Hello,

We make teaching kits and desktop robots, sold through hobby dealers and school suppliers. They keep asking for a five-finger robot hand with a turning wrist, worked from a small panel with six knobs, one for each finger and one for the wrist. We expect to sell 200 a year.

It stands on a desk, no taller than 280 mm, and with its panel weighs no more than 1.5 kg. Each finger should close in half a second, and the wrist should turn at least 150 degrees within a second. It should hold a light block 35 mm thick, up to 100 g.

Pupils are not gentle. They will block a finger for a minute at a time, and pick the whole thing up by the hand. A 1.5 N push at a fingertip must not tip it over. It runs indoors, at 10 to 35 °C, about an hour a day for three years, and the joints must not work loose.

It must run from the adapter we already ship: 5 V, 5 A, with a 5.5 x 2.5 mm barrel plug, centre plus. It may draw 24 W at most.

Dealers do the repairs, so a worn drive must come out with hand tools and be replaceable from a hobby shop's shelf.

The shelf price is 249 euros, which leaves us about 100 euros for parts and labour. We can't carry expensive tooling at this volume.

We have a general workshop with lathes, mills, welding, sheet-metal work, a laser, printers and woodworking machines. Our regular suppliers cover castings, mouldings, extrusions, springs, gears, electronics and model-making hardware.

Kind regards,
Product manager

---

**What pupils do to it**

Holding 100 g is a small load: 1 N, or 0.33 N each if only three fingers hold it. Being picked up by the hand is worse, because the base then hangs from the wrist. I allow 95 g for the wrist housing with its drive and 255 g for the hand. If the base weighs about 850 g, some 945 g hangs 53 mm below the wrist joint. Held sideways that gives 9.3 N x 53 mm = 0.5 N m. I take three times that for a snatch, 1.5 N m, and size the wrist for it.

The other case is tipping. A push of 1.5 N at a height of 250 mm wants a heavy base, and the 1.5 kg limit caps it.

**One drive for two joints**

A finger needs at least two joints to hook a block. Two drives in each finger would make ten. At 0.65 A stalled for a micro hobby servo, plus 1.5 A for the wrist, that is 8 A from a 5 A adapter. One servo per finger gives 5 x 0.65 + 1.5 = 4.75 A, or 23.8 W. So each finger gets one 9 g servo, which any hobby dealer stocks.

The second joint must follow the first. Cords with return springs would do it, but the springs take torque from a small servo and the cords stretch. I choose a crossed four-bar. A strut with 30 mm centres runs from a nose in front of the knuckle to the heel of the fingertip blade, 14 mm from the middle joint. While the first segment swings 92 degrees the blade turns about 177, and it is driven both ways.

The segment is 42 mm between pivots, and the long blade reaches 48 mm beyond the middle joint. The blade turns up to 2.5 times as fast as the segment, so at worst the tip moves as if on an arm of 42 + 2.5 x 48 = 162 mm. The 0.06 N m that the servo can hold at the knuckle then gives 0.37 N at the tip. That beats each finger's 0.33 N of weight, but the hand stands upright, so the block hangs by friction between tips and cover. Three tips press 1.1 N. They meet the block's upper edge with leaning blades, which press it some 20 degrees downward. That asks for a coefficient of up to (1 + 1.1 sin 20°) / (2 x 1.1 cos 20°) = 0.67, and bare acetal has some 0.2 to 0.3. The long blades and the cover therefore need rubber, which takes a little of the grip's opening. Its thickness, and how it stays on acetal, which glue hardly holds, have still to be worked out and tried. The model that follows has no rubber, and it must not be released without it.

The tips meet a 35 mm block about 153 mm above the desk. A cover that ended at 145 mm would leave the block's upper edge unbacked, so this one rises to 160 mm, between the curled index and ring segments. Its screws are sunk, because pan heads would hold the block 2.4 mm off the cover.

The servos stand in windows in the palm plate, bodies in front under a cover and 16 mm horns behind. A ball-link rod runs from each horn to a tail on the first segment, 20 mm from the knuckle. Horn and segment turn about axes square to each other, so plain eyes would bind. A stalled horn pushes 0.18 N m / 16 mm = 11 N square to its arm. At the stops it stands at least 23 degrees short of dead centre, so the rod sees up to 11.3 / sin 23° = 29 N. An M2 stud of 2.07 mm² carries that at 14 MPa.

**Joints that stay tight**

If a pivot screw clamped the plastic links directly, it would either bind them or work loose. Each knuckle and middle joint therefore turns on a flanged brass bush, and the screw tightens on the brass alone. The journal is 0.3 mm longer than the 3 mm segment is thick, so slightly thick sheet still swings. The bores are reamed, with 0.04 mm of play. The knuckle is loaded most at the curled stop, where the rod pushes 13 mm off its axis: the rod's 29 N and the stop's 29 x 13 / 9.4 = 40 N make 69 N at most. On a bore 5 mm wide and 2.7 mm long that is about 5 MPa, low for acetal on brass.

The price is side play. A tilt of 0.04 / 2.7 over 90 mm from the knuckle, and again over 48 mm from the middle joint, lets a tip move 2 mm either way.

**Flat pieces, cut to order**

With 1,000 segments a year, a mould has few pieces to pay for it. Cover, segments and blades are therefore laser-cut acetal, 3 and 2.5 mm thick. It slides well on brass and needs no paint. The palm plate is cut from 3 mm aluminium, and its ten ear-screw holes are drilled and tapped M2. The pivot holes are drilled and reamed afterwards in jigs. The struts are 1 mm stainless sheet.

The knuckle block has a nose, a boss, nut slots and a key, so it is no flat piece. I print it in PLA, on its side, so that the layers run through the nose. The key fits a slot in the palm plate, and the slot sets the finger's angle. One block and one segment then serve all five fingers, which saves set-ups and stock. PLA softens at about 60 °C, so it stands a room at 35 °C, but not a parked car in summer. How warm a blocked wrist servo makes the drum, and how far press fits and screwed blocks creep, has still to be measured. If it is too much, they need a plastic that stands more heat.

**A wrist that hangs on a servo shaft**

Turning the hand takes little. With 0.255 kg at about 40 mm, reaching 300 deg/s in 0.1 s needs about 0.02 N m, and a standard servo holds 0.3 N m. Bending decides the choice. The standard servo's brass spline, 5.4 mm at its root round a 3 mm hole, has a section modulus of 14 mm³ and sees 107 MPa at 1.5 N m. Even soft free-cutting brass yields only at about 125 MPa. A micro servo's plastic shaft would break. A separate turntable bearing would relieve the shaft, but it adds cost and machined seats that this load doesn't ask for.

The hand stands on a bent aluminium bracket, 2 mm thick and 41 mm wide. Through either pair of screw holes 34.4 x 2² / 6 = 22.9 mm³ remain. The upper pair, 10 mm above the horn, sees 1.75 N m and 76 MPa, against a yield of 193. Above it, the palm plate narrows to 41.1 mm beside the thumb servo's window, where 2.0 N m gives 32 MPa, about half of what acetal bears. Higher up, the four finger servos' windows leave only about 35 mm. If a pupil lifts by the fingers, some 3 N m there gives nearly 60 MPa, close to acetal's limit. The plate is therefore aluminium like the bracket, 3 mm thick, with M2 threads for the servos' ear screws. Its 3,000 / (35 x 3² / 6) = 57 MPa is under a third of yield.

The servo hangs by its ears in a 3 mm acetal lid on a printed drum. A nest on the drum's floor steadies its lower end.

**A base heavy enough, but not too heavy**

The base is an aluminium bar, 100 x 210 x 15 mm, which weighs 850 g. With the hand on it that makes 1,200 g, or 11.8 N. The hand's overhang moves the centre of gravity some 5 mm toward the near edge, so it tips at 11.8 x 45 / 250 = 2.1 N. The same slab in acetal tips at about 1.3 N, and in steel it weighs 2.5 kg. A 5 mm steel plate would match the weight, but it needs a coating and leaves little depth for threads.

**Leads and panel**

The wrist doesn't turn endlessly, so I need no slip ring. The five finger leads meet in a clip under the cover and run in a 7 mm wrap that hangs in a loop toward the panel. The wrist servo's lead joins them on the way.

The panel is an open printed tray, 97 mm square, with one 86 mm board. The knobs stand 29 mm apart, which leaves 16 mm between them for fingers. A controller reads them and sends each servo its pulse. Every channel has a resettable fuse and a current reading. When a servo is blocked, the controller backs it off after half a second, and after 30 s to a third of its stall current. Controller, fuses and current shunts aren't on the model's board yet, and the controller's program is left out too. The power switch cuts all drives and is pressed downward, so the free-standing panel stays put.

**Building and mending**

The drum goes on the slab, then the lid with its servo, the horn and the bracket. The hand is built on the bench: servos into the palm plate, then standoffs and clip. Then, from the thumb to the little finger, each finger goes on as a unit, followed by its horn and rod with the servo centred. This order leaves each tail screw a free way in. It bolts to the bracket with two screws, and the cover goes on last.

To change a finger servo, a dealer takes off three cover screws, the clip screw, the horn screw and two ear screws. Drawing the old lead out of clip and wrap is the slow part. The wrist servo comes out with its lid, once hand and horn are off.

**Check against the brief**

- Height: met. The middle finger can't reach above 161 + 42 + 48.5 = 252 mm, and 280 is allowed.
- Mass: met on estimate, about 1,310 g of 1,500 with the panel.
- Finger closing: met without load, 92 degrees at 430 deg/s = 0.21 s, against 0.5 s.
- Wrist: met without load, 180 degrees in 0.6 s, where 150 in 1 s are asked. The shortest lead has an estimated 20 mm to spare at the far end, still to be tested; if it pulls taut, the leads must be longer.
- Holding 100 g at 35 mm: missed. Between bare acetal blades and cover the block slips out on paper, and the rubber has still to be worked out and tried. Only the three long fingers reach over a block that thick; thumb and little finger meet its side. A slippery block may drop even with rubber.
- Blocked for a minute: to be tested with the controller's program, which must back off sooner if a servo overheats.
- Picked up by the hand: to be tested. Bracket, shaft and palm plate hold on paper. Lifting by the fingers, the lid, the drum's inserts, the servo's case and the plugs, from which the panel then hangs, need the test. If the wrist gives way, it needs the turntable bearing after all.
- Push of 1.5 N: met, about 2.1 N.
- Three years' use: to be tested over some 1,100 hours, for wear in servos and pivots and for screws and press fits that work loose.
- Adapter: met, the panel's socket takes its plug.
- 24 W at most: to be tested. By their ratings the stalled servos draw 23.8 W, which leaves only 50 mA for the board's own circuits and for servos that draw more than rated. The controller must therefore cap the sum of its current readings.
- Dealer repair: met, with hand tools and stock servos, but a servo whose lead is shorter than about 350 mm needs an extension, and the controller must find a finger's stops afresh.
- Cost: not costed. Parts and labour must be priced against the 100 euros before release. Stock servos, cut sheet, shared finger pieces and the absence of moulds serve it.

Three weak spots remain. The thumb closes over the palm and passes the index finger, so the hand doesn't pinch. Things much thinner than 30 mm fall through its grip. The tips have their side play from the first day.

design.py (build123d, millimetres) builds the pieces and their assembly, and ends with product, the parts list, where each made piece names the folder of its shop programs. Its other words: bodies: what moves as one, the first standing still; joins: how the copies of a body hold; joints: a tree, each at 0 in the pose drawn; stops: copies that meet at the end of a range; loops: pins that close a linkage; cables: drawn only; order: each copy with the way it comes from, and how far; show: about six seconds of the product at work; beside: lies by the product; yearly: how many are made in a year; spec: the ratings, loads, sizes and flows of such a product; drives: what moves each axis; tools: tool points with their payload. Part 1 of 2:

FILE: design.py
"""Five-finger desktop hand with a turning wrist, and its six-knob servo panel."""
import math
from collections import namedtuple

from build123d import *


# Holes, play and stock
M2_CLEAR, M3_CLEAR, M3_CLOSE = 2.2, 3.3, 3.2
PLATE_T, BLADE_T = 3, 2.5  # sheet: plates and first segments, blades and cover; black acetal, but aluminium for the palm plate
RUN_PLAY = 0.04  # off a journal in a reamed hole
PRESS_PLA, PRESS_ACETAL, PRESS_KNURLED = 0.035, 0.05, 0.02  # on a pressed spigot
WINDOW_PLAY, LEAD_IN, BORE_EDGE = 0.5, 0.4, 0.3

# Slab and drum; the wrist axis is z
SLAB_W, SLAB_L, SLAB_T, SLAB_FRONT, SLAB_EDGE, SLAB_CORNER = 100, 210, 15, -98, 0.5, 1
SLAB_THREAD, SLAB_DRILL = 9, 11
DRUM_L, DRUM_W, DRUM_H, DRUM_X = 72, 48, 28.5, 7
DRUM_WALL, DRUM_FLOOR = 2.4, 3
FOOT_X, FOOT_Y, FOOT_R, FOOT_SCREW_Y, FOOT_SINK = 4, 25, 10, 29.5, 6.8
FOOT_SCREWS = [(FOOT_X, s * FOOT_SCREW_Y) for s in (-1, 1)]
LID_SCREWS = [(DRUM_X + a * 20, b * 17.5) for a in (-1, 1) for b in (-1, 1)]
COLUMN_D, INSERT_D, INSERT_L, INSERT_HOLE = 8.6, 4, 4, 7  # each insert stops on a step in its hole
NEST_H, NEST_WALL, NEST_EDGE = 5.5, 2.4, 1  # a nest on the floor pilots the servo, and with it the lid
LEAD_WINDOW, LEAD_WINDOW_Z = (9, 4.5), 7.5  # passes a servo plug
# The wrist servo drops through the lid WINDOW_SHIFT off its place; the notches (depth, width) pass its grommet and its lead
WINDOW_SHIFT, GROMMET_NOTCH, LEAD_NOTCH = 1, (2.4, 7), (4, 4)
LID_TOP = SLAB_T + DRUM_H + PLATE_T

# Servos: the ears' underside is z = 0, the output is the z axis, the case's long end points to -x
Servo = namedtuple("Servo", "length width ears ear_t pitch across hole up down axis collar collar_h gear spline teeth spline_h screw")
MICRO = Servo(22.8, 12.2, 32.3, 2.5, 27.8, 0, 2.3, 6.8, 15.9, 6.1, 11.6, 4, 5.6, 4.8, 21, 3, 2)  # 9 g class, 21-tooth spline
STANDARD = Servo(40.4, 20, 54.5, 2.5, 49.5, 10, M3_CLEAR, 9, 26.7, 10.1, 13, 2.6, 10, 5.9, 25, 3.8, 3)  # 40 x 20 class, 25-tooth spline
TOWER_D, TOWER_TOP_D, TOWER_H = 19, 16, 1.6  # the wrist servo's raised bearing housing
GROMMET = (3, 6.5, 4.5)  # round the wrist servo's lead: length, width, height
LEAD_UP, WIRE_D = 4, 1.1  # the lead leaves so far above the case's bottom
spline_top = lambda s: s.up + s.collar_h + s.spline_h
case_middle = lambda s: s.axis - s.length / 2
ear_holes = lambda s: sorted({(case_middle(s) + a * s.pitch / 2, b * s.across / 2) for a in (-1, 1) for b in (-1, 1)})
HORN_L, HORN_SPARE, HORN_WEB, HORN_T, HORN_HUB, HORN_TIP = 16, 12, 1.5, 3, 3.6, 2.5  # aluminium arm with two M2 threads
HORN_TOP = spline_top(MICRO) + HORN_WEB
DISC_D, DISC_T, DISC_WEB, DISC_HUB, DISC_PCD = 20, 3, 1, 9, 14  # 25T disc horn, four M3 on PCD 14; 25 teeth and four holes set the hand within 2 deg
DISC_TOP = spline_top(STANDARD) + DISC_WEB
DISC_HOLES = [(DISC_PCD / 2 * math.cos(math.radians(a)), DISC_PCD / 2 * math.sin(math.radians(a))) for a in (45, 135, 225, 315)]

# Hand: x toward the thumb, y out of the back of the hand, z up
WRIST_MIDDLE, WRIST_TURN, WRIST_SWING = 90, 58.5, 90  # about z: with the servo centred, as it stands, and the travel each way
PALM_Y, PALM_BOTTOM = -12.6, 68  # front face and lower edge of the palm plate
BRACKET_T, BRACKET_BEND, BRACKET_W, BRACKET_H, BRACKET_CORNER = 2, 2, 41, 13.5, 3
BRACKET_SLOT, BRACKET_SLOTS = 2, [s * 7.5 for s in (-1, 1)]  # the bend is as wide as the flange, and two slots run through it
BRACKET_SHOULDER, BRACKET_FOOT, BRACKET_CENTRE = -3, 21, 5.8  # the foot tapers from its shoulders to a round end; the horn screw's head pilots the centre hole
BEND_START, BEND_TOP = PALM_Y + BRACKET_BEND, BRACKET_T + BRACKET_BEND  # where the bend leaves the foot, and its height over the horn
BRACKET_Z = LID_TOP + DISC_TOP
BRACKET_SCREWS = [(s * 16, 72.6) for s in (-1, 1)]  # their holes stay two thicknesses clear of the bend
STANDOFF_L, STANDOFF_AF = 20, 5.5
STANDOFFS = [(-22, 118), (21, 130), (13.5, 97.5)]
CLIP_AT, CLIP_REACH, CLIP_W, CLIP_T, CLIP_SPACER = (-14, 100), 9, 5, 1, 8  # a P-clip holds the leads inside the palm
# Outlines are (x, z, corner radius)
COVER = [(1.5, 72.5, 7), (12.5, 72.5, 7), (39.5, 89, 6), (39, 140, 5), (25.5, 159, 5), (-6, 160, 6), (-42.5, 130, 5), (-37.5, 96.5, 6), (1.5, 97, 5)]  # its top backs a block where the long tips press, and stays clear of the curled segments
PALM = [(-22, PALM_BOTTOM, 1), (25, PALM_BOTTOM, 1), (50, 101, 1), (42, 124, 0), (39.5, 141.5, 2), (19, 153, 0), (1, 161, 0), (-20, 149.5, 0), (-44, 138, 0), (-47.5, 129, 0), (-40.5, 98, 3)]
TAB_SIDE, TAB_W, THUMB_TAB_W, SLOT_W = 4, 9.5, 11.5, 8.5  # a tab under each block, and at its side a slot for the segment's tail

# Digit: origin at the block's lower screw on the plate's front; x across, and (y, z) in the plane of bending
BLOCK_W, BLOCK_T, BLOCK_PITCH, BLOCK_END = 7, 8, 15, 4
NUT_SLOT, NUT_SUNK = 5.6, 1.5  # the block holds its two nuts by their flats
KEY_L, KEY_W, KEY_H, KEY_RAKE, KEY_PLAY = 8.6, 3, 2.4, 1.4, 0.1  # a key on the block aims the digit in the plate
KNUCKLE, KNUCKLE_BOSS, NOSE, NOSE_R = (-3.5, 6.5), 6.8, (-16.5, 21), 3
# Every pivot turns on a flanged brass bush that is fast in one link. Its screw tightens on the brass alone, so the journal's length sets the end play
PIVOT_SEAT, PIVOT_D, PIVOT_BORE, PIVOT_FLANGE, PIVOT_FLANGE_T, END_PLAY = 4, 5, 3.1, 7, 0.5, 0.3  # knuckle and middle joint; the end play leaves the thickest stock sheet free
BUSH_D, BUSH_SPIGOT, BUSH_FLANGE, BUSH_FLANGE_T, NOSE_HOLE = 3, 2.4, 5, 0.4, 3.6  # both ends of the strut: knurled, and tapped M2
NUT_FLANGE, NUT_FLANGE_T = 7.5, 0.6  # the pivot nuts' flange is the outer thrust face
STRUT_L, STRUT_W, STRUT_T, STRUT_PLAY = 30, 5.5, 1, 0.1
PIVOT_JOURNAL, BUSH_JOURNAL = PLATE_T + END_PLAY, STRUT_T + 2 * STRUT_PLAY
STRUT_X = BLOCK_W / 2 + STRUT_PLAY
BLADE_X = BLOCK_W / 2 + BUSH_JOURNAL + BUSH_FLANGE_T
SEGMENT_X = BLADE_X + BLADE_T + PIVOT_FLANGE_T + END_PLAY / 2
FLANGE_X = BLADE_X + BLADE_T  # where the pivot bushes' flanges seat
KNUCKLE_SPIGOT, PIVOT_NUT_X = BLOCK_W / 2 + FLANGE_X, FLANGE_X + PIVOT_FLANGE_T + PIVOT_JOURNAL
SEGMENT_L, KNUCKLE_R, JOINT_R, TAIL_L, TAIL_ANGLE, TAIL_R, TAIL_INSERT_D = 42, 5, 7, 20, -2, 4, 3
SEGMENT_HOLLOW, SEGMENT_NECK = (22.5, 10.5, -6), (-9.5, 28.5, -9)  # (centre, radius); negative is hollow
SPUR_L, SPUR_R = 9.5, 2  # open, the tail stops on the end of its slot; curled, this spur on the palm plate
HEEL_L, HEEL_ANGLE, HEEL_R, TIP_R, BLADE_THROAT = 14, -78, 4, 4.6, (-10, 17.5, -13)
LONG_BLADE, SHORT_BLADE = (5.7, 43.5, 280, -60), (5, 35, 200, -35)  # the tip's centre, radius of back and of front
OPEN, TRAVEL = -19, 92  # the first segment's angle, forward from the palm plate, with the digit open; and from stop to stop
BALL_D, BALL_L, BALL_COLLAR = 5.5, 6, 3  # M2 ball link
EYE_D, EYE_T, LINK_L, LINK_D, LINK_THREAD = 7.6, 2.4, 13, 4.6, 7
ROD_D, ROD_THREAD, ROD_RUNOUT, ROD_EDGE = 4, 6, 1, 0.3
FINGER_ROD, THUMB_ROD = 34, 43  # centre to centre; at both stops each horn is 23 deg or more short of dead centre
FINGER_SERVO_Z, THUMB_SERVO = -20.5, (25, 87)

Digit = namedtuple("Digit", "name x z splay servo_x blade rod bent")
DIGITS = [
    Digit("thumb", 44, 113, 58, None, SHORT_BLADE, THUMB_ROD, 2),
    Digit("index", 22, 146, 2, 11, LONG_BLADE, FINGER_ROD, 6),
    Digit("middle", -1.3, 154.5, -2, 11, LONG_BLADE, FINGER_ROD, 6),
    Digit("ring", -24.5, 146, -5, 11, LONG_BLADE, FINGER_ROD, TRAVEL),
    Digit("little", -45.5, 133.5, -10, 9.5, SHORT_BLADE, FINGER_ROD, 0),
]

# Control panel: origin in the middle of its underside
PANEL_AT, PANEL_TURN = (183, -54), -24.5
TRAY_W, TRAY_H, TRAY_WALL, TRAY_CORNER, RIM_W, RIM_H, RIM_EDGE = 92, 24, 2.4, 3, 97, 3.6, 1
BOARD_W, BOARD_T, BOARD_TOP, BOARD_CORNER, BOARD_HOLE = 86, 1.6, 16, 2, 3.2
BOARD_SCREWS = [(a * 39, b * 39) for a in (-1, 1) for b in (-1, 1)]
BOARD_RESTS = [(12.5, -15.5), (12.5, 13.5), (-22, -27), (-22, 0)]  # posts between knobs, switch and header
POST_D, REST_D, POST_PILOT, POST_DEPTH = 8, 6, 2.4, 9
KNOB_PITCH = 29
POTS = [(-2 + i * KNOB_PITCH, -1 + j * KNOB_PITCH) for i in (0, 1) for j in (-1, 0, 1)]
POT_W, POT_H, POT_SHAFT, POT_FLAT, POT_TOP, POT_FLAT_L, POT_TURN = 9.5, 10, 6, 4.5, 22, 7, 300  # 9 mm potentiometer, 6 mm D shaft
POT_PINS, POT_LUGS, POT_HOLES = [(-7.5, k * 2.5) for k in (1, 0, -1)], [(0, s * 4.8) for s in (-1, 1)], (1, 1.8)
KNOB_D, KNOB_TOP_D, KNOB_H, KNOB_GAP, KNOB_FLUTES, CAP_D, CAP_H = 13, 11.5, 14, 0.5, 16, 10.6, 1.6
PIN_PITCH, PIN_W, HEADER_AT, HEADER_H, HEADER_HOLE, PLUG_H = 2.54, 0.64, (-31, -15), 2.5, 1, 14  # servo plugs, 2.54 mm pitch
HEADER_ROWS = [(k - 2.5) * PIN_PITCH for k in range(6)]
HEADER_PINS = [(k * PIN_PITCH, y) for y in HEADER_ROWS for k in (-1, 0, 1)]  # ground, plus, signal
# A latching switch that is pushed downward, so that the panel stays put; it stands SWITCH_LOCK in when on
SWITCH_AT, SWITCH_W, SWITCH_H, SWITCH_STEM, SWITCH_OUT, SWITCH_TRAVEL, SWITCH_LOCK = (-23, -37), 8.5, 8.2, 3.3, 12.5, 2.5, 1.5
SWITCH_PINS, SWITCH_HOLE = [(k * 2.5, s * 2.5) for s in (1, -1) for k in (-1, 0, 1)], 0.9
# Low DC socket for a 5.5 x 2.5 barrel plug, 5 A
JACK_AT, JACK_SIZE, JACK_AXIS, JACK_DEEP = (-BOARD_W / 2, -30), (13.5, 9, 7.6), 3.8, 9  # the mouth, on the board's edge; length, width, height
JACK_TABS, JACK_TAB, JACK_SLOT = [(13, 0, 90), (7, 0, 90), (10, -4.7, 0)], (2.4, 0.4, 3.5), (3, 1)  # centre pin, sleeve and switch: place and turn; their size, and their slots
BARREL_D, BARREL_BORE, BARREL_L, GRIP_D, GRIP_L, RELIEF_L = 5.5, 2.5, 9.5, 8.5, 15, 8
WRAP_D, SUPPLY_D, TAG_L, TAG_WALL = 7, 3.5, 6, 0.7

UP = (Align.CENTER, Align.CENTER, Align.MIN)
DOWN = (Align.CENTER, Align.CENTER, Align.MAX)
FLIP = Rot(180, 0, 0)


def polar(radius, degrees):
    return Vector(radius * math.cos(math.radians(degrees)), radius * math.sin(math.radians(degrees)))


def heading(v):
    return math.degrees(math.atan2(v.Y, v.X))


def crossing(a, from_a, b, from_b, side):
    """The point so far from a and from b, left (side 1) or right (-1) of the line from a to b."""
    span = (b - a).length
    return a + polar(from_a, heading(b - a) + side * math.degrees(math.acos((from_a**2 + span**2 - from_b**2) / (2 * from_a * span))))


def wrapped(bosses, bows):
    """A face whose edge runs anticlockwise round bosses (x, y, radius), from each to the next on an arc of its bow's radius; 0 is straight, negative hollow."""
    spans = []
    for (x, y, r), (u, v, s), bow in zip(bosses, bosses[1:] + bosses[:1], bows):
        a, b = Vector(x, y), Vector(u, v)
        if bow:
            centre = crossing(a, abs(bow - r), b, abs(bow - s), math.copysign(1, bow))
            out = [(p - centre) / (bow - t) for p, t in ((a, r), (b, s))]
        else:
            out = [polar(1, heading(b - a) - math.degrees(math.acos((r - s) / (b - a).length)))] * 2
        spans.append((a + out[0] * r, b + out[1] * s, [Vector(-n.Y, n.X) for n in out], bow))
    edges = []
    for (start, end, ways, bow), following in zip(spans, spans[1:] + spans[:1]):
        edges += [Edge.make_tangent_arc(start, ways[0], end) if bow else Edge.make_line(start, end), Edge.make_tangent_arc(end, ways[1], following[0])]
    return Face(Wire(edges))


def cornered(corners):
    """A face through corners (x, y, radius), anticlockwise."""
    face = Face(Wire.make_polygon([c[:2] for c in corners]))
    for x, y, radius in corners:
        if radius:
            face = face.fillet_2d(radius, [face.vertices().sort_by_distance((x, y, 0))[0]])
    return face


def spline_section(servo):
    return Face(Wire.make_polygon([polar(servo.spline / 2 - 0.25 * (k % 2), 180 * k / servo.teeth) for k in range(2 * servo.teeth)]))


def on_palm(digit):
    """A digit's place in the palm plate's outline."""
    return Location((digit.x, digit.z), -digit.splay)


def servo_on_palm(digit):
    return on_palm(digit) * Location((digit.servo_x, FINGER_SERVO_Z), 90) if digit.servo_x else Location(THUMB_SERVO, 0)


TAIL, HEEL = polar(TAIL_L, TAIL_ANGLE), polar(HEEL_L, HEEL_ANGLE)
SPUR = polar(SPUR_L, -math.degrees(math.acos((-KNUCKLE[0] - SPUR_R) / SPUR_L)) - OPEN - TRAVEL)
TAIL_FACING = polar(1, OPEN + TAIL_ANGLE - math.degrees(math.acos((KNUCKLE_R - TAIL_R) / TAIL_L)))  # square to the open tail's lower edge
SLOT_Z = KNUCKLE[1] + (KNUCKLE_R - (PLATE_T - KNUCKLE[0]) * TAIL_FACING.X) / TAIL_FACING.Y


# Pieces that are made

def make_slab():
    with BuildPart() as slab:
        with BuildSketch():
            with Locations((0, SLAB_FRONT + SLAB_L / 2)):
                RectangleRounded(SLAB_W, SLAB_L, SLAB_CORNER)
        extrude(amount=SLAB_T)
        chamfer(slab.edges().group_by(Axis.Z)[-1], SLAB_EDGE)
        with Locations(*[(x, y, SLAB_T) for x, y in FOOT_SCREWS]):
            Hole(3 / 2, SLAB_THREAD)
            Hole(2.5 / 2, SLAB_DRILL)
    return slab.part


def make_drum():
    with BuildPart() as drum:
        with BuildSketch():
            with Locations((DRUM_X, 0)):
                SlotOverall(DRUM_L, DRUM_W)
        extrude(amount=DRUM_H)
        with BuildSketch():
            with Locations((FOOT_X, 0)):
                SlotCenterToCenter(2 * FOOT_Y, 2 * FOOT_R, rotation=90)
        extrude(amount=DRUM_FLOOR)
        chamfer(drum.edges().group_by(Axis.Z)[0], LEAD_IN)
        with BuildSketch(Plane.XY.offset(DRUM_FLOOR)) as room:
            with Locations((DRUM_X, 0)):
                SlotOverall(DRUM_L - 2 * DRUM_WALL, DRUM_W - 2 * DRUM_WALL)
            with Locations(*LID_SCREWS):
                Circle(COLUMN_D / 2, mode=Mode.SUBTRACT)
            fillet([v for p in LID_SCREWS for v in room.vertices().sort_by_distance((*p, 0))[:2]], 1)
        extrude(amount=DRUM_H, mode=Mode.SUBTRACT)
        with BuildSketch(Plane.XY.offset(DRUM_FLOOR)):
            with Locations((-case_middle(STANDARD), 0)):
                Rectangle(STANDARD.length + WINDOW_PLAY + 2 * NEST_WALL, STANDARD.width + WINDOW_PLAY + 2 * NEST_WALL)
                Rectangle(STANDARD.length + WINDOW_PLAY, STANDARD.width + WINDOW_PLAY, mode=Mode.SUBTRACT)
        extrude(amount=NEST_H)
        chamfer(drum.faces().filter_by(Plane.XY).group_by(Axis.Z)[-2][0].inner_wires()[0].edges(), NEST_EDGE)
        with Locations((-STANDARD.axis, 0, DRUM_FLOOR)):
            Box(3 * NEST_WALL, LEAD_WINDOW[0], NEST_H, align=UP, mode=Mode.SUBTRACT)
        with Locations(*[(x, y, DRUM_H) for x, y in LID_SCREWS]):
            CounterSinkHole(INSERT_D / 2, INSERT_D / 2 + LEAD_IN, INSERT_L, 90)
            Hole(M3_CLEAR / 2, INSERT_HOLE)
        with Locations(*[(x, y, DRUM_FLOOR) for x, y in FOOT_SCREWS]):
            CounterSinkHole(M3_CLEAR / 2, FOOT_SINK / 2, DRUM_FLOOR, 90)
        with BuildSketch(Plane.YZ.offset(DRUM_X - DRUM_L / 2)):
            with Locations((0, LEAD_WINDOW_Z)):
                RectangleRounded(*LEAD_WINDOW, 1)
        extrude(amount=2 * DRUM_WALL, mode=Mode.SUBTRACT)
    return drum.part


def make_drum_lid():
    with BuildPart() as lid:
        with BuildSketch():
            with Locations((DRUM_X, 0)):
                SlotOverall(DRUM_L, DRUM_W)
            with Locations((WINDOW_SHIFT / 2 - case_middle(STANDARD), 0)):
                Rectangle(STANDARD.length + WINDOW_PLAY + WINDOW_SHIFT, STANDARD.width + WINDOW_PLAY, mode=Mode.SUBTRACT)
            with Locations((-STANDARD.axis, 0)):
                for depth, width in (GROMMET_NOTCH, LEAD_NOTCH):
                    RectangleRounded(2 * depth, width, 1, mode=Mode.SUBTRACT)
            with Locations(*LID_SCREWS, *[(-x, y) for x, y in ear_holes(STANDARD)]):
                Circle(M3_CLEAR / 2, mode=Mode.SUBTRACT)
        extrude(amount=PLATE_T)
    return lid.part


def bracket_flange():
    """The upright flange, from the bend on; y is the height over the horn."""
    with BuildSketch(mode=Mode.PRIVATE) as flange:
        add(cornered([(-BRACKET_W / 2, BEND_TOP, 0), (BRACKET_W / 2, BEND_TOP, 0), (BRACKET_W / 2, BRACKET_H, BRACKET_CORNER), (-BRACKET_W / 2, BRACKET_H, BRACKET_CORNER)]))
        with Locations(*[(x, BEND_TOP) for x in BRACKET_SLOTS]):
            Circle(BRACKET_SLOT / 2, mode=Mode.SUBTRACT)
        with Locations(*[(x, z - BRACKET_Z) for x, z in BRACKET_SCREWS]):
            Circle(M3_CLEAR / 2, mode=Mode.SUBTRACT)
    return flange.sketch


def bracket_foot():
    """The foot that lies on the wrist horn; it keeps the bend's width past the two front screws."""
    shoulders = [(s * (BRACKET_W / 2 - BRACKET_CORNER), BRACKET_SHOULDER, BRACKET_CORNER) for s in (-1, 1)]
    with BuildSketch(mode=Mode.PRIVATE) as foot:
        add(wrapped(shoulders + [(0, 0, BRACKET_FOOT / 2)], [0] * 3))
        with Locations((0, BEND_START)):
            Rectangle(BRACKET_W, BRACKET_SHOULDER - BEND_START, align=(Align.CENTER, Align.MIN))
        with Locations(*[(x, BEND_START) for x in BRACKET_SLOTS]):
            Circle(BRACKET_SLOT / 2, mode=Mode.SUBTRACT)
        Circle(BRACKET_CENTRE / 2, mode=Mode.SUBTRACT)
        with Locations(*DISC_HOLES):
            Circle(M3_CLEAR / 2, mode=Mode.SUBTRACT)
    return foot.sketch


def make_wrist_bracket():
    with BuildPart() as bracket:
        with BuildSketch(Plane.YZ):
            with Locations((BEND_START, BEND_TOP)):
                Circle(BRACKET_BEND + BRACKET_T)
                Circle(BRACKET_BEND, mode=Mode.SUBTRACT)
                Rectangle(BRACKET_H, BRACKET_H, align=(Align.MAX, Align.MAX), mode=Mode.INTERSECT)
        extrude(amount=BRACKET_W / 2, both=True)
        with Locations(*[(x, BEND_START, 0) for x in BRACKET_SLOTS]):
            Box(BRACKET_SLOT, BRACKET_H, BRACKET_H, align=(Align.CENTER, Align.MAX, Align.MIN), mode=Mode.SUBTRACT)
        extrude(bracket_foot(), BRACKET_T)
        extrude(Plane.XZ.offset(-PALM_Y) * bracket_flange(), BRACKET_T)
    return bracket.part


def make_palm_plate():
    with BuildPart() as plate:
        with BuildSketch():
            add(cornered(PALM))
            for digit in DIGITS:
                with Locations(on_palm(digit) * Pos(TAB_SIDE, SLOT_Z)):
                    Rectangle(SLOT_W, 2 * BLOCK_PITCH, align=(Align.MIN, Align.MIN), mode=Mode.SUBTRACT)
            for digit in DIGITS:
                with Locations(on_palm(digit) * Pos(TAB_SIDE, BLOCK_PITCH + BLOCK_END)):
                    RectangleRounded(TAB_W if digit.servo_x else THUMB_TAB_W, BLOCK_PITCH + 3 * BLOCK_END, 1, align=(Align.MAX, Align.MAX))
            for digit in DIGITS:
                with Locations(on_palm(digit), on_palm(digit) * Pos(0, BLOCK_PITCH)):
                    Circle(M3_CLEAR / 2, mode=Mode.SUBTRACT)
                with Locations(on_palm(digit) * Pos((KEY_W - BLOCK_W) / 2, BLOCK_PITCH / 2)):
                    Rectangle(KEY_W + KEY_PLAY, KEY_L + KEY_PLAY, mode=Mode.SUBTRACT)
                with Locations(servo_on_palm(digit)):  # servo window and ear holes
                    with Locations((case_middle(MICRO), 0)):
                        Rectangle(MICRO.length + WINDOW_PLAY, MICRO.width + WINDOW_PLAY, mode=Mode.SUBTRACT)
                    with Locations(*ear_holes(MICRO)):
                        Circle(2 / 2, mode=Mode.SUBTRACT)
            with Locations(*STANDOFFS, *BRACKET_SCREWS, CLIP_AT):
                Circle(M3_CLEAR / 2, mode=Mode.SUBTRACT)
        extrude(amount=PLATE_T)
    return plate.part


def make_palm_cover():
    with BuildPart() as cover:
        with BuildSketch():
            add(cornered(COVER))
        extrude(amount=BLADE_T)
        with Locations(*[(x, y, BLADE_T) for x, y in STANDOFFS]):
            CounterSinkHole(M3_CLEAR / 2, FOOT_SINK / 2, BLADE_T, 90)
    return cover.part


def make_knuckle_block():
    """Lies on its side: x and y are the digit's y and z."""
    top, under, front = NOSE[1] + NOSE_R, BLOCK_PITCH + NUT_SLOT / 2, -BLOCK_T - NUT_SUNK
    key_low, key_high = (BLOCK_PITCH - KEY_L) / 2, (BLOCK_PITCH + KEY_L) / 2
    with BuildPart() as block:
        with BuildSketch():
            add(cornered([(0, -BLOCK_END, 0), (0, BLOCK_PITCH + BLOCK_END, 1), (-BLOCK_T + 2, top, 4), (NOSE[0], top, 0), (NOSE[0], NOSE[1] - NOSE_R, 0), (front, under, 0), (front, -BLOCK_END, 0.5)]))
            with Locations(NOSE):
                Circle(NOSE_R)
            with Locations((-BLOCK_T, 0), (-BLOCK_T, BLOCK_PITCH)):
                Rectangle(NUT_SUNK, NUT_SLOT, align=(Align.MAX, Align.CENTER), mode=Mode.SUBTRACT)
        extrude(amount=BLOCK_W)
        with BuildSketch():
            Polygon((0, key_low), (KEY_H, key_low), (KEY_H, key_high - KEY_RAKE), (0, key_high), align=None)
        extrude(amount=KEY_W)
        chamfer(block.edges().group_by(Axis.X)[-1], LEAD_IN)
        with Locations((0, under, BLOCK_W)):  # the nose is relieved for its bush's flange
            Box(2 * SEGMENT_L, BLOCK_PITCH, BUSH_FLANGE_T, align=(Align.CENTER, Align.MIN, Align.MAX), mode=Mode.SUBTRACT)
        with Locations((*KNUCKLE, KNUCKLE_SPIGOT)):
            Cylinder(KNUCKLE_BOSS / 2, KNUCKLE_SPIGOT, align=DOWN)
            CounterSinkHole(PIVOT_SEAT / 2, PIVOT_SEAT / 2 + BORE_EDGE, KNUCKLE_SPIGOT, 90)
        with Locations((*NOSE, BLOCK_W - BUSH_FLANGE_T)):
            CounterSinkHole(BUSH_D / 2, BUSH_D / 2 + BORE_EDGE, NOSE_HOLE, 90)
        with BuildSketch(Plane.YZ):
            with Locations((0, BLOCK_W / 2), (BLOCK_PITCH, BLOCK_W / 2)):
                Circle(M3_CLEAR / 2)
        extrude(amount=-BLOCK_T, mode=Mode.SUBTRACT)
    return block.part


def make_first_segment():
    with BuildPart() as segment:
        with BuildSketch():
            add(wrapped([(0, 0, KNUCKLE_R), (TAIL.X, TAIL.Y, TAIL_R), SEGMENT_HOLLOW, (0, SEGMENT_L, JOINT_R), SEGMENT_NECK], [0] * 5))
            add(wrapped([(0, 0, -KNUCKLE[0] - LEAD_IN), (SPUR.X, SPUR.Y, SPUR_R)], [0, 0]))
            with Locations(TAIL):
                Circle(TAIL_INSERT_D / 2, mode=Mode.SUBTRACT)
        extrude(amount=PLATE_T)
        with Locations(FLIP, Pos(0, SEGMENT_L) * FLIP):
            CounterSinkHole(PIVOT_D / 2, PIVOT_D / 2 + BORE_EDGE, PLATE_T, 90)
    return segment.part


def blade(tip_x, tip_y, back, front):
    with BuildPart() as part:
        with BuildSketch():
            add(wrapped([(HEEL.X, HEEL.Y, HEEL_R), (tip_x, tip_y, TIP_R), BLADE_THROAT, (0, 0, JOINT_R)], [back, front, 0, 0]))
        extrude(amount=BLADE_T)
        with Locations((0, 0, BLADE_T)):
            CounterSinkHole(PIVOT_SEAT / 2, PIVOT_SEAT / 2 + BORE_EDGE, BLADE_T, 90)
        with Locations(Pos(HEEL) * FLIP):
            CounterSinkHole(BUSH_D / 2, BUSH_D / 2 + BORE_EDGE, BLADE_T, 90)
    return part.part


def make_long_blade():
    return blade(*LONG_BLADE)


def make_short_blade():
    return blade(*SHORT_BLADE)


def make_strut():
    with BuildPart() as strut:
        with BuildSketch():
            with Locations((STRUT_L / 2, 0)):
                SlotCenterToCenter(STRUT_L, STRUT_W)
            with Locations((0, 0), (STRUT_L, 0)):
                Circle(BUSH_D / 2, mode=Mode.SUBTRACT)
        extrude(amount=STRUT_T)
    return strut.part


Bush = namedtuple("Bush", "seat spigot press flange flange_t d journal bore edge")
KNUCKLE_BUSH = Bush(PIVOT_SEAT, KNUCKLE_SPIGOT, PRESS_PLA, PIVOT_FLANGE, PIVOT_FLANGE_T, PIVOT_D, PIVOT_JOURNAL, PIVOT_BORE, 0.15)
JOINT_BUSH = KNUCKLE_BUSH._replace(spigot=BLADE_T, press=PRESS_ACETAL)
STRUT_BUSH = Bush(BUSH_D, BUSH_SPIGOT, PRESS_KNURLED, BUSH_FLANGE, BUSH_FLANGE_T, BUSH_D, BUSH_JOURNAL, 2, 0.1)


def flanged_bush(b):
    """The flange seats on z = 0, with the spigot below it and the journal above."""
    with BuildPart() as bush:
        Cylinder((b.seat + b.press) / 2, b.spigot, align=DOWN)
        Cylinder(b.flange / 2, b.flange_t, align=UP)
        Cylinder((b.d - RUN_PLAY) / 2, b.flange_t + b.journal, align=UP)
        rims = bush.edges().filter_by(GeomType.CIRCLE).sort_by(Axis.Z)
        chamfer([rims[0], rims[-1]], b.edge)
        Hole(b.bore / 2)
    return bush.part


def make_knuckle_bush():
    return flanged_bush(KNUCKLE_BUSH)


def make_joint_bush():
    return flanged_bush(JOINT_BUSH)


def make_strut_bush():
    return flanged_bush(STRUT_BUSH)


def rod(centres):
    """A brass middle between two M2 studs, from shoulder z = 0."""
    middle = centres - 2 * LINK_L
    with BuildPart() as part:
        with Locations((0, 0, -ROD_THREAD)):
            Cylinder(2 / 2, middle + 2 * ROD_THREAD, align=UP)
        chamfer(part.edges().filter_by(GeomType.CIRCLE), ROD_EDGE)
        Cylinder(ROD_D / 2, middle, align=UP)
    return part.part


def make_finger_rod():
    return rod(FINGER_ROD)


def make_thumb_rod():
    return rod(THUMB_ROD)


def make_control_tray():
    seat = BOARD_TOP - BOARD_T
    with BuildPart() as tray:
        with BuildSketch():
            RectangleRounded(RIM_W, RIM_W, TRAY_CORNER + (RIM_W - TRAY_W) / 2)
        extrude(amount=RIM_H)
        chamfer(tray.edges().group_by(Axis.Z)[0], RIM_EDGE / 2)
        fillet(tray.edges().group_by(Axis.Z)[-1], RIM_EDGE)
        with BuildSketch(Plane.XY.offset(RIM_H)):
            RectangleRounded(TRAY_W, TRAY_W, TRAY_CORNER)
        extrude(amount=TRAY_H - RIM_H)
        with BuildSketch(Plane.XY.offset(TRAY_WALL)):
            RectangleRounded(TRAY_W - 2 * TRAY_WALL, TRAY_W - 2 * TRAY_WALL, 1)
        extrude(amount=TRAY_H, mode=Mode.SUBTRACT)
        chamfer(tray.edges().group_by(Axis.Z)[-1], LEAD_IN)
        with BuildSketch(Plane.XY.offset(TRAY_WALL)):
            with Locations(*BOARD_SCREWS):
                Circle(POST_D / 2)
            with Locations(*BOARD_RESTS):
                Circle(REST_D / 2)
        extrude(amount=seat - TRAY_WALL)
        with Locations(*[(x, y, seat) for x, y in BOARD_SCREWS]):
            CounterSinkHole(POST_PILOT / 2, POST_PILOT / 2 + LEAD_IN, POST_DEPTH, 90)
        with BuildSketch(Plane.YZ.offset(-TRAY_W / 2)):  # a notch for the supply plug
            with Locations((JACK_AT[1], BOARD_TOP + JACK_AXIS + GRIP_D / 2)):
                SlotCenterToCenter(GRIP_D, GRIP_D + 1, rotation=90)
        extrude(amount=TRAY_WALL, mode=Mode.SUBTRACT)
    return tray.part


def make_control_board():
    with BuildPart() as board:
        with BuildSketch():
            RectangleRounded(BOARD_W, BOARD_W, BOARD_CORNER)
            for places, pins, hole in ((BOARD_SCREWS, [(0, 0)], BOARD_HOLE), (POTS, POT_PINS, POT_HOLES[0]), (POTS, POT_LUGS, POT_HOLES[1]), ([HEADER_AT], HEADER_PINS, HEADER_HOLE), ([SWITCH_AT], SWITCH_PINS, SWITCH_HOLE)):
                with Locations(*places):
                    with Locations(*pins):
                        Circle(hole / 2, mode=Mode.SUBTRACT)
            with Locations(*[Pos(*JACK_AT) * Location((x, y), turn) for x, y, turn in JACK_TABS]):
                SlotOverall(*JACK_SLOT, mode=Mode.SUBTRACT)
        extrude(amount=BOARD_T)
    return board.part


# Units that are bought: their outsides and mounting faces

def make_servo_case(s):
    middle, top = case_middle(s), s.up + s.collar_h
    with BuildPart() as case:
        with BuildSketch(Plane.XY.offset(-s.down)):
            with Locations((middle, 0)):
                RectangleRounded(s.length, s.width, s.width / 20)
        extrude(amount=s.down + s.up)
        fillet(case.edges().group_by(Axis.Z)[-1], s.width / 25)
        for z in (s.up / 2, -0.7 * s.down):  # seams between lid, middle and floor
            with BuildSketch(Plane.XY.offset(z)):
                with Locations((middle, 0)):
                    Rectangle(s.length + 1, s.width + 1)
                    Rectangle(s.length - 0.5, s.width - 0.5, mode=Mode.SUBTRACT)
            extrude(amount=0.25, mode=Mode.SUBTRACT)
        with BuildSketch():
            with Locations((middle, 0)):
                RectangleRounded(s.ears, s.width, 1)
            with Locations(*ear_holes(s)):
                Circle(s.hole / 2, mode=Mode.SUBTRACT)
        extrude(amount=s.ear_t)
        with BuildSketch(Plane.XY.offset(s.up - 1)):  # collar and gear cover
            Circle(s.collar / 2)
            with Locations((-s.collar / 2 - 0.15 * s.gear, 0)):
                Circle(s.gear / 2)
        extrude(amount=s.collar_h + 1)
        with Locations((0, 0, top)):
            Hole(s.spline / 2 + 0.05, 3)
        with Locations((s.axis, 0, LEAD_UP - s.down)):
            Box(2, 4 * WIRE_D, 4 * WIRE_D, mode=Mode.SUBTRACT)  # where the lead comes out
    return case.part


def make_wrist_servo():
    with BuildPart() as case:
        add(make_servo_case(STANDARD))
        with Locations((0, 0, STANDARD.up)):
            Cone(TOWER_D / 2, TOWER_TOP_D / 2, TOWER_H, align=UP)
        with Locations((0, 0, STANDARD.up + STANDARD.collar_h)):
            Hole(STANDARD.spline / 2 + 0.05, 3)
        with BuildSketch(Plane.XY.offset(LEAD_UP - STANDARD.down)):
            with Locations((STANDARD.axis + (GROMMET[0] - 2) / 2, 0)):
                RectangleRounded(GROMMET[0] + 2, GROMMET[1], 0.8)
        extrude(amount=GROMMET[2] / 2, both=True)
        with Locations((STANDARD.axis + GROMMET[0], 0, LEAD_UP - STANDARD.down)):
            Box(2, 3.4 * WIRE_D, 1.4 * WIRE_D, mode=Mode.SUBTRACT)
    return case.part


def make_servo_output(s):
    with BuildPart() as output:
        with Locations((0, 0, s.up + s.collar_h - 3)):
            Cylinder(s.spline / 2, 3.3, align=UP)
        extrude(Plane.XY.offset(s.up + s.collar_h + 0.3) * spline_section(s), s.spline_h - 0.3)
        with Locations((0, 0, spline_top(s))):
            Hole(s.screw / 2, s.spline_h + 2)
    return output.part


def make_finger_horn():
    low = MICRO.up + MICRO.collar_h + 0.5
    with BuildPart() as horn:
        with Locations((0, 0, low)):
            Cylinder(HORN_HUB, HORN_TOP - low, align=UP)
        with BuildSketch(Plane.XY.offset(HORN_TOP - HORN_T)):
            add(wrapped([(0, 0, HORN_HUB), (HORN_L, 0, HORN_TIP)], [0, 0]))
            with Locations((HORN_L, 0), (HORN_SPARE, 0)):
                Circle(2 / 2, mode=Mode.SUBTRACT)
        extrude(amount=HORN_T)
        extrude(Plane.XY.offset(low) * spline_section(MICRO), spline_top(MICRO) - low, mode=Mode.SUBTRACT)
        Hole(M2_CLEAR / 2, 2 * HORN_TOP)
    return horn.part


def make_wrist_horn():
    low = STANDARD.up + STANDARD.collar_h + 0.5
    with BuildPart() as horn:
        with Locations((0, 0, DISC_TOP)):
            Cylinder(DISC_D / 2, DISC_T, align=DOWN)
            Cylinder(DISC_HUB / 2, DISC_TOP - low, align=DOWN)
            Hole(M3_CLOSE / 2)
            with Locations(*DISC_HOLES):
                Hole(3 / 2)
        extrude(Plane.XY.offset(low) * spline_section(STANDARD), spline_top(STANDARD) - low, mode=Mode.SUBTRACT)
    return horn.part


def make_link_ball():
    with BuildPart() as ball:
        Sphere(BALL_D / 2)
        Cylinder(BALL_COLLAR / 2, BALL_L)
        Hole(2.1 / 2)
    return ball.part


def make_link_socket():
    with BuildPart() as socket:
        with BuildSketch():
            Polygon((EYE_D / 2 - 0.6, 0), (LINK_L, 0), (LINK_L, LINK_D / 2), (EYE_D / 2 + 1.5, LINK_D / 2 - 0.3), (EYE_D / 2 - 0.6, EYE_T / 2 - 0.1), align=None)
        revolve(axis=Axis.X)
        Cylinder(EYE_D / 2, EYE_T)
        Sphere(BALL_D / 2 + 0.04, mode=Mode.SUBTRACT)
        with Locations(Plane.YZ.offset(LINK_L)):
            CounterBoreHole(2 / 2, M2_CLEAR / 2, ROD_RUNOUT, LINK_THREAD)
    return socket.part


def make_standoff():
    with BuildPart() as standoff:
        Cylinder(0.59 * STANDOFF_AF, STANDOFF_L, align=UP)
        chamfer(standoff.edges().filter_by(GeomType.CIRCLE), 0.08 * STANDOFF_AF)
        with BuildSketch():
            RegularPolygon(STANDOFF_AF / 2, 6, major_radius=False, rotation=30)
        extrude(amount=STANDOFF_L, mode=Mode.INTERSECT)
        Hole(3 / 2)
    return standoff.part


def make_cable_clip():
    with BuildPart() as clip:
        with BuildSketch(Plane.XZ):
            with Locations((CLIP_REACH, WRAP_D / 2 + CLIP_T)):
                Circle(WRAP_D / 2 + CLIP_T)
            with Locations((-3.5, 0)):
                Rectangle(CLIP_REACH + 3.5, 2 * CLIP_T, align=Align.MIN)
            with Locations((CLIP_REACH, WRAP_D / 2 + CLIP_T)):
                Circle(WRAP_D / 2, mode=Mode.SUBTRACT)
        extrude(amount=CLIP_W / 2, both=True)
        Hole(M3_CLOSE / 2)
    return clip.part


def make_pot_body():
    with BuildPart() as body:
        with BuildSketch():
            RectangleRounded(POT_W + 1, POT_W, 0.8)
        extrude(amount=POT_H)
        with Locations((POT_PINS[0][0] + 1.5, 0, 2)):
            Box(4, POT_W - 1, 1.2, align=UP)  # the track's board, with the pins riveted on
        with Locations(*[(x, y, -1) for x, y in POT_PINS]):
            Box(0.4, 0.8, 6.4)
        with Locations(*[(x, y, 2.5) for x, y in POT_LUGS]):
            Box(1.4, 0.8, 12)
        with Locations((0, 0, POT_H)):
            Hole(POT_SHAFT / 2 + 0.05, 6)
    return body.part


def make_pot_shaft():
    with BuildPart() as shaft:
        with Locations((0, 0, POT_TOP)):
            Cylinder(POT_SHAFT / 2, POT_TOP - POT_H + 6, align=DOWN)
        with Locations((0, POT_FLAT + 0.5, POT_TOP)):
            Box(POT_SHAFT + 1, POT_SHAFT + 1, POT_FLAT_L, align=DOWN, mode=Mode.SUBTRACT)
    return shaft.part


def make_knob():
    flat_from = POT_TOP - POT_FLAT_L - POT_H - KNOB_GAP
    with BuildPart() as knob:
        with BuildSketch(Plane.XZ):
            Polygon((0, 0), (KNOB_D / 2, 0), (KNOB_D / 2, 2.5), (KNOB_D / 2 - 0.4, 3.5), (KNOB_TOP_D / 2, KNOB_H), (0, KNOB_H), align=None)
        revolve()
        with Locations((0, 0, 4)):
            with PolarLocations(KNOB_TOP_D / 2 + 0.35, KNOB_FLUTES):
                Cylinder(0.6, KNOB_H, align=UP, mode=Mode.SUBTRACT)
        Cylinder(POT_SHAFT / 2, flat_from + POT_FLAT_L, align=UP, mode=Mode.SUBTRACT)
        with Locations((0, POT_FLAT - POT_SHAFT / 2 + 1, flat_from + 0.5)):
            Box(POT_SHAFT, 2, POT_FLAT_L, align=UP)  # bears on the shaft's flat
        with Locations((0, 0, KNOB_H)):
            Hole(CAP_D / 2 - 1.5, 1.5)
    return knob.part


def make_knob_cap():
    """The knob's press-in cap, a moulding of its own."""
    with BuildPart() as cap:
        with Locations((0, 0, KNOB_H)):
            Cylinder(CAP_D / 2, CAP_H, align=UP)
            fillet(cap.edges().group_by(Axis.Z)[-1], 0.8)
            Cylinder(CAP_D / 2 - 1.5, 1.5, align=DOWN)
    return cap.part


def make_header():
    with BuildPart() as header:
        Box(3 * PIN_PITCH, 6 * PIN_PITCH, HEADER_H, align=UP)
        with Locations(*[(x, y, -3) for x, y in HEADER_PINS]):
            Box(PIN_W, PIN_W, 3 + HEADER_H + 6, align=UP)
    return header.part


def make_servo_plug():
    with BuildPart() as plug:
        Box(3 * PIN_PITCH + 0.2, PIN_PITCH - 0.06, PLUG_H, align=UP)
        chamfer(plug.edges().filter_by(Axis.Z).group_by(Axis.Y)[0], 0.5)  # the bevels show which way round it goes
        with GridLocations(PIN_PITCH, 0, 3, 1):
            Box(PIN_W - 0.04, PIN_W, 7, align=UP, mode=Mode.SUBTRACT)  # the contacts grip the pins
        with Locations((0, 0, PLUG_H)):
            with GridLocations(PIN_PITCH, 0, 3, 1):
                Box(1.6, 1.6, 1, align=DOWN, mode=Mode.SUBTRACT)
    return plug.part


def make_lead_tag():
    """A white sleeve round a flat lead, which runs along z; it bears the channel's number."""
    with BuildPart() as tag:
        with BuildSketch():
            RectangleRounded(3 * WIRE_D + 2 * TAG_WALL, WIRE_D + 2 * TAG_WALL, TAG_WALL + WIRE_D / 4)
            RectangleRounded(3 * WIRE_D, WIRE_D, WIRE_D / 4, mode=Mode.SUBTRACT)
        extrude(amount=TAG_L / 2, both=True)
    return tag.part


def make_switch_body():
    with BuildPart() as body:
        Box(SWITCH_W, SWITCH_W, SWITCH_H, align=UP)
        chamfer(body.edges().group_by(Axis.Z)[-1], 0.3)
        with Locations(*[(0, s * SWITCH_W / 2, 0.4 * SWITCH_H) for s in (-1, 1)]):
            Box(0.4 * SWITCH_W, 0.4, 1.4, mode=Mode.SUBTRACT)  # windows where the housing snaps on its base
        with Locations((0, 0, SWITCH_H)):
            Box(SWITCH_STEM + 0.2, SWITCH_STEM + 0.2, 1, align=DOWN, mode=Mode.SUBTRACT)
        with Locations((0, 0, SWITCH_H - 0.7)):  # room for the stem's foot, under a lip
            Box(SWITCH_STEM + 1.2, SWITCH_STEM + 1.2, SWITCH_TRAVEL + 1.2, align=DOWN, mode=Mode.SUBTRACT)
        with Locations(*SWITCH_PINS):
            Box(0.6, 0.3, 3.5, align=DOWN)
    return body.part


def make_switch_lever():
    foot = SWITCH_H - 1.75
    with BuildPart() as lever:
        with Locations((0, 0, foot)):
            Box(SWITCH_STEM + 1, SWITCH_STEM + 1, 1, align=UP)
            Box(SWITCH_STEM, SWITCH_STEM, SWITCH_OUT - foot, align=UP)
        chamfer(lever.edges().group_by(Axis.Z)[-1], 0.3)
    return lever.part


def make_supply_socket():
    """Stands on z = 0; its mouth is x = 0 and faces -x."""
    with BuildPart() as socket:
        Box(*JACK_SIZE, align=(Align.MIN, Align.CENTER, Align.MIN))
        fillet(socket.edges().filter_by(Axis.X).group_by(Axis.Z)[-1], 0.8)
        with BuildSketch(Plane.YZ):
            with Locations((0, JACK_AXIS)):
                Circle((BARREL_D - 0.04) / 2)  # its spring grips the plug
                Circle((BARREL_BORE - 0.05) / 2, mode=Mode.SUBTRACT)
        extrude(amount=JACK_DEEP, mode=Mode.SUBTRACT)
        with Locations(*[Location((x, y, 0.8), turn) for x, y, turn in JACK_TABS]):
            Box(JACK_TAB[0], JACK_TAB[1] + 0.1, JACK_TAB[2] + 0.8, align=DOWN)
    return socket.part


def make_supply_plug():
    """The grip's front is z = 0, and the barrel points to +z."""
    with BuildPart() as plug:
        Cylinder(GRIP_D / 2, GRIP_L, align=DOWN)
        fillet(plug.edges().group_by(Axis.Z)[0], 1)
        with Locations((0, 0, -GRIP_L)):
            Cone(SUPPLY_D / 2 + 0.5, GRIP_D / 2 - 1.1, RELIEF_L, align=DOWN)
        Cylinder(BARREL_D / 2, BARREL_L, align=UP)
        chamfer(plug.edges().group_by(Axis.Z)[-1], LEAD_IN)
        Cylinder(BARREL_BORE / 2, BARREL_L, align=UP, mode=Mode.SUBTRACT)
    return plug.part


def make_screw(d, length, head, high, crown, key=0, point=0):
    """A head of that size, whose top edge is rounded by crown; a hexagon socket of size key, or else a cross recess."""
    with BuildPart() as screw:
        Cylinder(head / 2, high, align=UP)
        fillet(screw.edges().group_by(Axis.Z)[-1], crown)
        Cylinder(d / 2, length - point, align=DOWN)
        if point:
            with Locations((0, 0, point - length)):
                Cone(d / 10, d / 2, point, align=DOWN)
        else:
            chamfer(screw.edges().group_by(Axis.Z)[0], 0.12 * d)
        with BuildSketch(Plane.XY.offset(high)):
            if key:
                RegularPolygon(key / 2, 6, major_radius=False)
            else:
                Rectangle(head / 2, d / 4)
                Rectangle(d / 4, head / 2)
        extrude(amount=-0.55 * high, mode=Mode.SUBTRACT)
    return screw.part


def make_pan_screw(d, length):
    return make_screw(d, length, *{2: (4, 1.6, 0.9), 3: (5.6, 2.4, 1.3)}[d])


def make_sunk_screw(d, length, key):
    with BuildPart() as screw:
        Cone(d / 2, 1.12 * d, 0.62 * d, align=DOWN)
        Cylinder(d / 2, length, align=DOWN)
        with BuildSketch():
            RegularPolygon(key / 2, 6, major_radius=False)
        extrude(amount=-0.4 * d, mode=Mode.SUBTRACT)
    return screw.part


def make_nut(collar=0):
    """M3, with a nylon insert under its collar."""
    flats, high = 5.5, 2.4
    with BuildPart() as nut:
        Cylinder(0.58 * flats, high, align=UP)
        chamfer(nut.edges().filter_by(GeomType.CIRCLE), 0.075 * flats)
        with BuildSketch():
            RegularPolygon(flats / 2, 6, major_radius=False)
        extrude(amount=high, mode=Mode.INTERSECT)
        if collar:
            with Locations((0, 0, high)):
                Cone(0.475 * flats, 0.4 * flats, collar, align=UP)
        Hole(3 / 2)
    return nut.part

def make_pivot_nut():
    locknut = make_nut(1.6)
    with BuildPart() as nut:
        Cylinder(NUT_FLANGE / 2, NUT_FLANGE_T, align=UP)
        with Locations((0, 0, NUT_FLANGE_T)):
            add(locknut)
        Hole(3 / 2)
    return nut.part


def make_ring(outside, bore, high, align=UP):
    with BuildPart() as ring:
        Cylinder(outside / 2, high, align=align)
        Hole(bore / 2)
    return ring.part


# Where everything stands

HAND = Rot(0, 0, WRIST_TURN)
FRONT = HAND * Plane.XZ.offset(-PALM_Y).location  # on the palm plate's front, z out of the palm
BACK = Pos(0, 0, -PLATE_T) * FLIP  # from there to its back
CLIP = FRONT * Pos(*CLIP_AT, CLIP_SPACER)
WRIST_SERVO = Pos(0, 0, LID_TOP) * Rot(0, 0, WRIST_MIDDLE + 90)
WRIST_HORN = HAND * Pos(0, 0, LID_TOP)
PANEL = Location(PANEL_AT, PANEL_TURN)
BOARD = PANEL * Pos(0, 0, BOARD_TOP)
JACK = BOARD * Pos(*JACK_AT)
SUPPLY = JACK * Pos(JACK_DEEP - BARREL_L, 0, JACK_AXIS) * Plane.YZ.location
PLUGS = [BOARD * Pos(HEADER_AT[0], HEADER_AT[1] + y, HEADER_H) for y in HEADER_ROWS]
way = lambda place, *v: (place * Pos(*v)).position - place.position
axis_of = lambda place: way(place, 0, 0, 1)
Places = namedtuple("Places", "base side knuckle segment blade strut heel nose servo horn horn_ball tail_ball horn_link tail_link rod")


def linkage(digit):
    """The places of a digit's pieces: a crossed four-bar of segment, blade and strut, and the rod from the horn to the segment's tail."""
    base = FRONT * on_palm(digit)
    side = base * Plane(origin=(0, 0, 0), x_dir=(0, 0, -1), z_dir=(1, 0, 0)).location
    angle, knuckle, nose = OPEN + digit.bent, Vector(KNUCKLE), Vector(NOSE)
    joint = knuckle + polar(SEGMENT_L, 90 + angle)
    heel = crossing(nose, STRUT_L, joint, HEEL_L, -1)
    segment = side * Location((*KNUCKLE, SEGMENT_X), angle)
    tail_ball = segment * Pos(TAIL.X, TAIL.Y, -BALL_L / 2)
    servo = FRONT * servo_on_palm(digit) * Pos(0, 0, MICRO.ear_t) * FLIP
    tail = (servo.inverse() * tail_ball).position - Vector(0, 0, HORN_TOP + BALL_L / 2)
    pin = crossing(Vector(), HORN_L, Vector(tail.X, tail.Y), math.sqrt(digit.rod**2 - tail.Z**2), -1)
    horn = servo * Rot(0, 0, heading(pin))
    horn_ball = horn * Pos(HORN_L, 0, HORN_TOP + BALL_L / 2)
    along = (tail_ball.position - horn_ball.position).normalized()
    across = axis_of(servo).cross(along).normalized()
    return Places(
        base, side, side * Pos(*KNUCKLE), segment,
        side * Location((joint.X, joint.Y, BLADE_X), heading(heel - joint) - HEEL_ANGLE),
        side * Location((*NOSE, STRUT_X), heading(heel - nose)), side * Pos(heel), side * Pos(nose), servo, horn, horn_ball, tail_ball,
        Plane(horn_ball.position, along, along.cross(across)).location, Plane(tail_ball.position, -along, across).location,
        Plane(horn_ball.position + along * LINK_L, across, along).location)


AT = [linkage(digit) for digit in DIGITS]
THUMB, FINGERS = AT[0], AT[1:]

# Between the wrap's end and the plugs the six leads fan out, each through its tag: how far toward its plug, to the right, and how high
WRAP_END, TAG_PLACES = Vector(130, -81, 56), [(10, -1, 49.5), (13, 4.5, 51), (15, -1.5, 53), (16, 4, 55.5), (13, -2, 57.5), (18, 3.5, 60.5)]


def tag_place(plug, far, right, high):
    toward = Vector(plug.position.X - WRAP_END.X, plug.position.Y - WRAP_END.Y).normalized()
    across = toward.cross(Vector(0, 0, 1))
    return Plane(WRAP_END + toward * far + across * right + Vector(0, 0, high - WRAP_END.Z), across, toward + Vector(0, 0, (high - 59) / 18)).location


TAGS = [tag_place(plug, *place) for plug, place in zip(PLUGS, TAG_PLACES)]

# The six axes' ranges from where they stand; each knob's whole turn spans its axis's range, clockwise to curl.
RANGES = {d.name: (-d.bent, TRAVEL - d.bent) for d in DIGITS} | {"wrist": (WRIST_MIDDLE - WRIST_SWING - WRIST_TURN, WRIST_MIDDLE + WRIST_SWING - WRIST_TURN)}
KNOB_GAIN = {name: -POT_TURN / (high - low) for name, (low, high) in RANGES.items()}
KNOBS = [BOARD * Location(p, -KNOB_GAIN[name] * sum(RANGES[name]) / 2) for p, name in zip(POTS, RANGES)]

if __name__ == "__main__":
    m2, m3 = ({n: make_pan_screw(d, n) for n in lengths} for d, lengths in ((2, (4, 5, 6, 10)), (3, (5, 6, 8, 10, 16))))
    nut, locknut, pivot_nut = make_nut(), make_nut(1.6), make_pivot_nut()
    knuckle_screw, joint_screw, board_screw = make_screw(3, 20, 5.7, 1.65, 1.4, key=2), make_screw(3, 12, 5.5, 3, 0.3, key=2.5), make_screw(2.9, 9.5, 5.5, 2.4, 1.2, point=2.3)
    foot_screw, insert, tail_insert, standoff = make_sunk_screw(3, 10, 2), make_ring(INSERT_D, 3, INSERT_L, DOWN), make_ring(TAIL_INSERT_D, 2, PLATE_T, DOWN), make_standoff()
    block, segment, long_blade, short_blade, strut = make_knuckle_block(), make_first_segment(), make_long_blade(), make_short_blade(), make_strut()
    servo, output, finger_horn, finger_rod = make_servo_case(MICRO), make_servo_output(MICRO), make_finger_horn(), make_finger_rod()
    ball, socket, knuckle_bush, joint_bush, strut_bush, tag = make_link_ball(), make_link_socket(), make_knuckle_bush(), make_joint_bush(), make_strut_bush(), make_lead_tag()
    pot, pot_shaft, knob, cap, plug = make_pot_body(), make_pot_shaft(), make_knob(), make_knob_cap(), make_servo_plug()
    block_holes = [p.base * Pos(0, z) for p in AT for z in (0, BLOCK_PITCH)]
    ears = [p.servo * Pos(*hole) for p in AT for hole in ear_holes(MICRO)]
    lift = lambda z: Pos(0, 0, z)

    assembly = Compound(children=[
        Pos(0, 0, 0) * make_slab(),  # Slab-1
        lift(SLAB_T) * make_drum(),  # Drum-1
        *[Pos(*p, SLAB_T + DRUM_FLOOR) * foot_screw for p in FOOT_SCREWS],  # Foot screw
        *[Pos(*p, SLAB_T + DRUM_H) * insert for p in LID_SCREWS],  # Drum insert
        lift(LID_TOP - PLATE_T) * make_drum_lid(),  # Drum lid-1
        *[Pos(*p, LID_TOP) * m3[8] for p in LID_SCREWS],  # Lid screw
        WRIST_SERVO * make_wrist_servo(),  # Wrist servo-1
        WRIST_HORN * make_servo_output(STANDARD),  # Wrist servo output-1
        *[WRIST_SERVO * Pos(*p, STANDARD.ear_t) * m3[10] for p in ear_holes(STANDARD)],  # Wrist servo screw
        *[WRIST_SERVO * Pos(*p, -PLATE_T) * FLIP * locknut for p in ear_holes(STANDARD)],  # Wrist servo nut
        WRIST_HORN * make_wrist_horn(),  # Wrist horn-1
        WRIST_HORN * lift(DISC_TOP) * m3[6],  # Wrist horn screw-1
        HAND * lift(BRACKET_Z) * make_wrist_bracket(),  # Wrist bracket-1
        *[HAND * Pos(*p, BRACKET_Z + BRACKET_T) * m3[5] for p in DISC_HOLES],  # Bracket screw
        FRONT * lift(-PLATE_T) * make_palm_plate(),  # Palm plate-1
        *[FRONT * Pos(*p, BRACKET_T) * m3[10] for p in BRACKET_SCREWS],  # Palm screw
        *[FRONT * Pos(*p) * BACK * locknut for p in BRACKET_SCREWS],  # Palm nut
        *[FRONT * Pos(*p) * Rot(0, 0, turn) * standoff for p, turn in zip(STANDOFFS, (0, 0, 30))],  # Standoff
        *[FRONT * Pos(*p) * BACK * m3[8] for p in STANDOFFS],  # Standoff screw
        CLIP * make_ring(6, M3_CLOSE, CLIP_SPACER, DOWN),  # Clip spacer-1
        CLIP * make_cable_clip(),  # Cable clip-1
        CLIP * lift(2 * CLIP_T) * m3[16],  # Clip screw-1
        FRONT * Pos(*CLIP_AT) * BACK * nut,  # Clip nut-1
        FRONT * lift(STANDOFF_L) * make_palm_cover(),  # Palm cover-1
        *[FRONT * Pos(*p, STANDOFF_L + BLADE_T) * foot_screw for p in STANDOFFS],  # Cover screw
        *[p.servo * servo for p in AT],  # Digit servo
        *[p.horn * output for p in AT],  # Digit servo output
        *[p * FLIP * m2[6] for p in ears],  # Ear screw
        *[p.horn * finger_horn for p in AT],  # Finger horn
        *[p.horn * lift(HORN_TOP) * m2[5] for p in AT],  # Horn screw
        *[p.side * lift(-BLOCK_W / 2) * block for p in AT],  # Knuckle block
        *[p * BACK * m3[16] for p in block_holes],  # Block screw
        *[p * lift(BLOCK_T) * locknut for p in block_holes],  # Block nut
        *[p.knuckle * lift(FLANGE_X) * knuckle_bush for p in AT],  # Knuckle bush
        *[p.knuckle * lift(-BLOCK_W / 2) * FLIP * knuckle_screw for p in AT],  # Knuckle screw
        *[p.knuckle * lift(PIVOT_NUT_X) * Rot(0, 0, 30) * pivot_nut for p in AT],  # Knuckle nut
        *[p.segment * segment for p in AT],  # First segment
        *[p.tail_ball * lift(BALL_L / 2) * FLIP * tail_insert for p in AT],  # Tail insert
        *[p.blade * long_blade for p, d in zip(AT, DIGITS) if d.blade == LONG_BLADE],  # Long blade
        *[p.blade * short_blade for p, d in zip(AT, DIGITS) if d.blade == SHORT_BLADE],  # Short blade
        *[p.blade * lift(BLADE_T) * joint_bush for p in AT],  # Joint bush
        *[p.blade * FLIP * joint_screw for p in AT],  # Joint screw
        *[p.blade * lift(PIVOT_NUT_X - BLADE_X) * pivot_nut for p in AT],  # Joint nut
        *[p.strut * strut for p in AT],  # Strut
        *[q * strut_bush for p in AT for q in (p.nose * lift(BLOCK_W / 2 - BUSH_FLANGE_T), p.heel * lift(BLADE_X) * FLIP)],  # Strut bush
        *[p.nose * lift(BLOCK_W / 2 + BUSH_JOURNAL) * m2[4] for p in AT],  # Nose screw
        *[p.heel * lift(BLOCK_W / 2) * FLIP * m2[4] for p in AT],  # Heel screw
        THUMB.rod * make_thumb_rod(),  # Thumb rod-1
        *[p.rod * finger_rod for p in FINGERS],  # Finger rod
        *[q * socket for p in AT for q in (p.horn_link, p.tail_link)],  # Ball link
        *[q * ball for p in AT for q in (p.horn_ball, p.tail_ball)],  # Link ball
        *[p.horn_ball * lift(BALL_L / 2) * m2[10] for p in AT],  # Horn ball screw
        *[p.tail_ball * lift(-BALL_L / 2) * FLIP * m2[10] for p in AT],  # Tail ball screw
        PANEL * make_control_tray(),  # Control tray-1
        BOARD * lift(-BOARD_T) * make_control_board(),  # Control board-1
        *[BOARD * Pos(*p) * board_screw for p in BOARD_SCREWS],  # Board screw
        *[BOARD * Pos(*p) * pot for p in POTS],  # Potentiometer
        *[p * pot_shaft for p in KNOBS],  # Potentiometer shaft
        *[p * lift(POT_H + KNOB_GAP) * knob for p in KNOBS],  # Knob
        *[p * lift(POT_H + KNOB_GAP) * cap for p in KNOBS],  # Knob cap
        BOARD * Pos(*HEADER_AT) * make_header(),  # Servo header-1
        *[p * plug for p in PLUGS],  # Servo plug
        BOARD * Pos(*SWITCH_AT) * make_switch_body(),  # Power switch-1
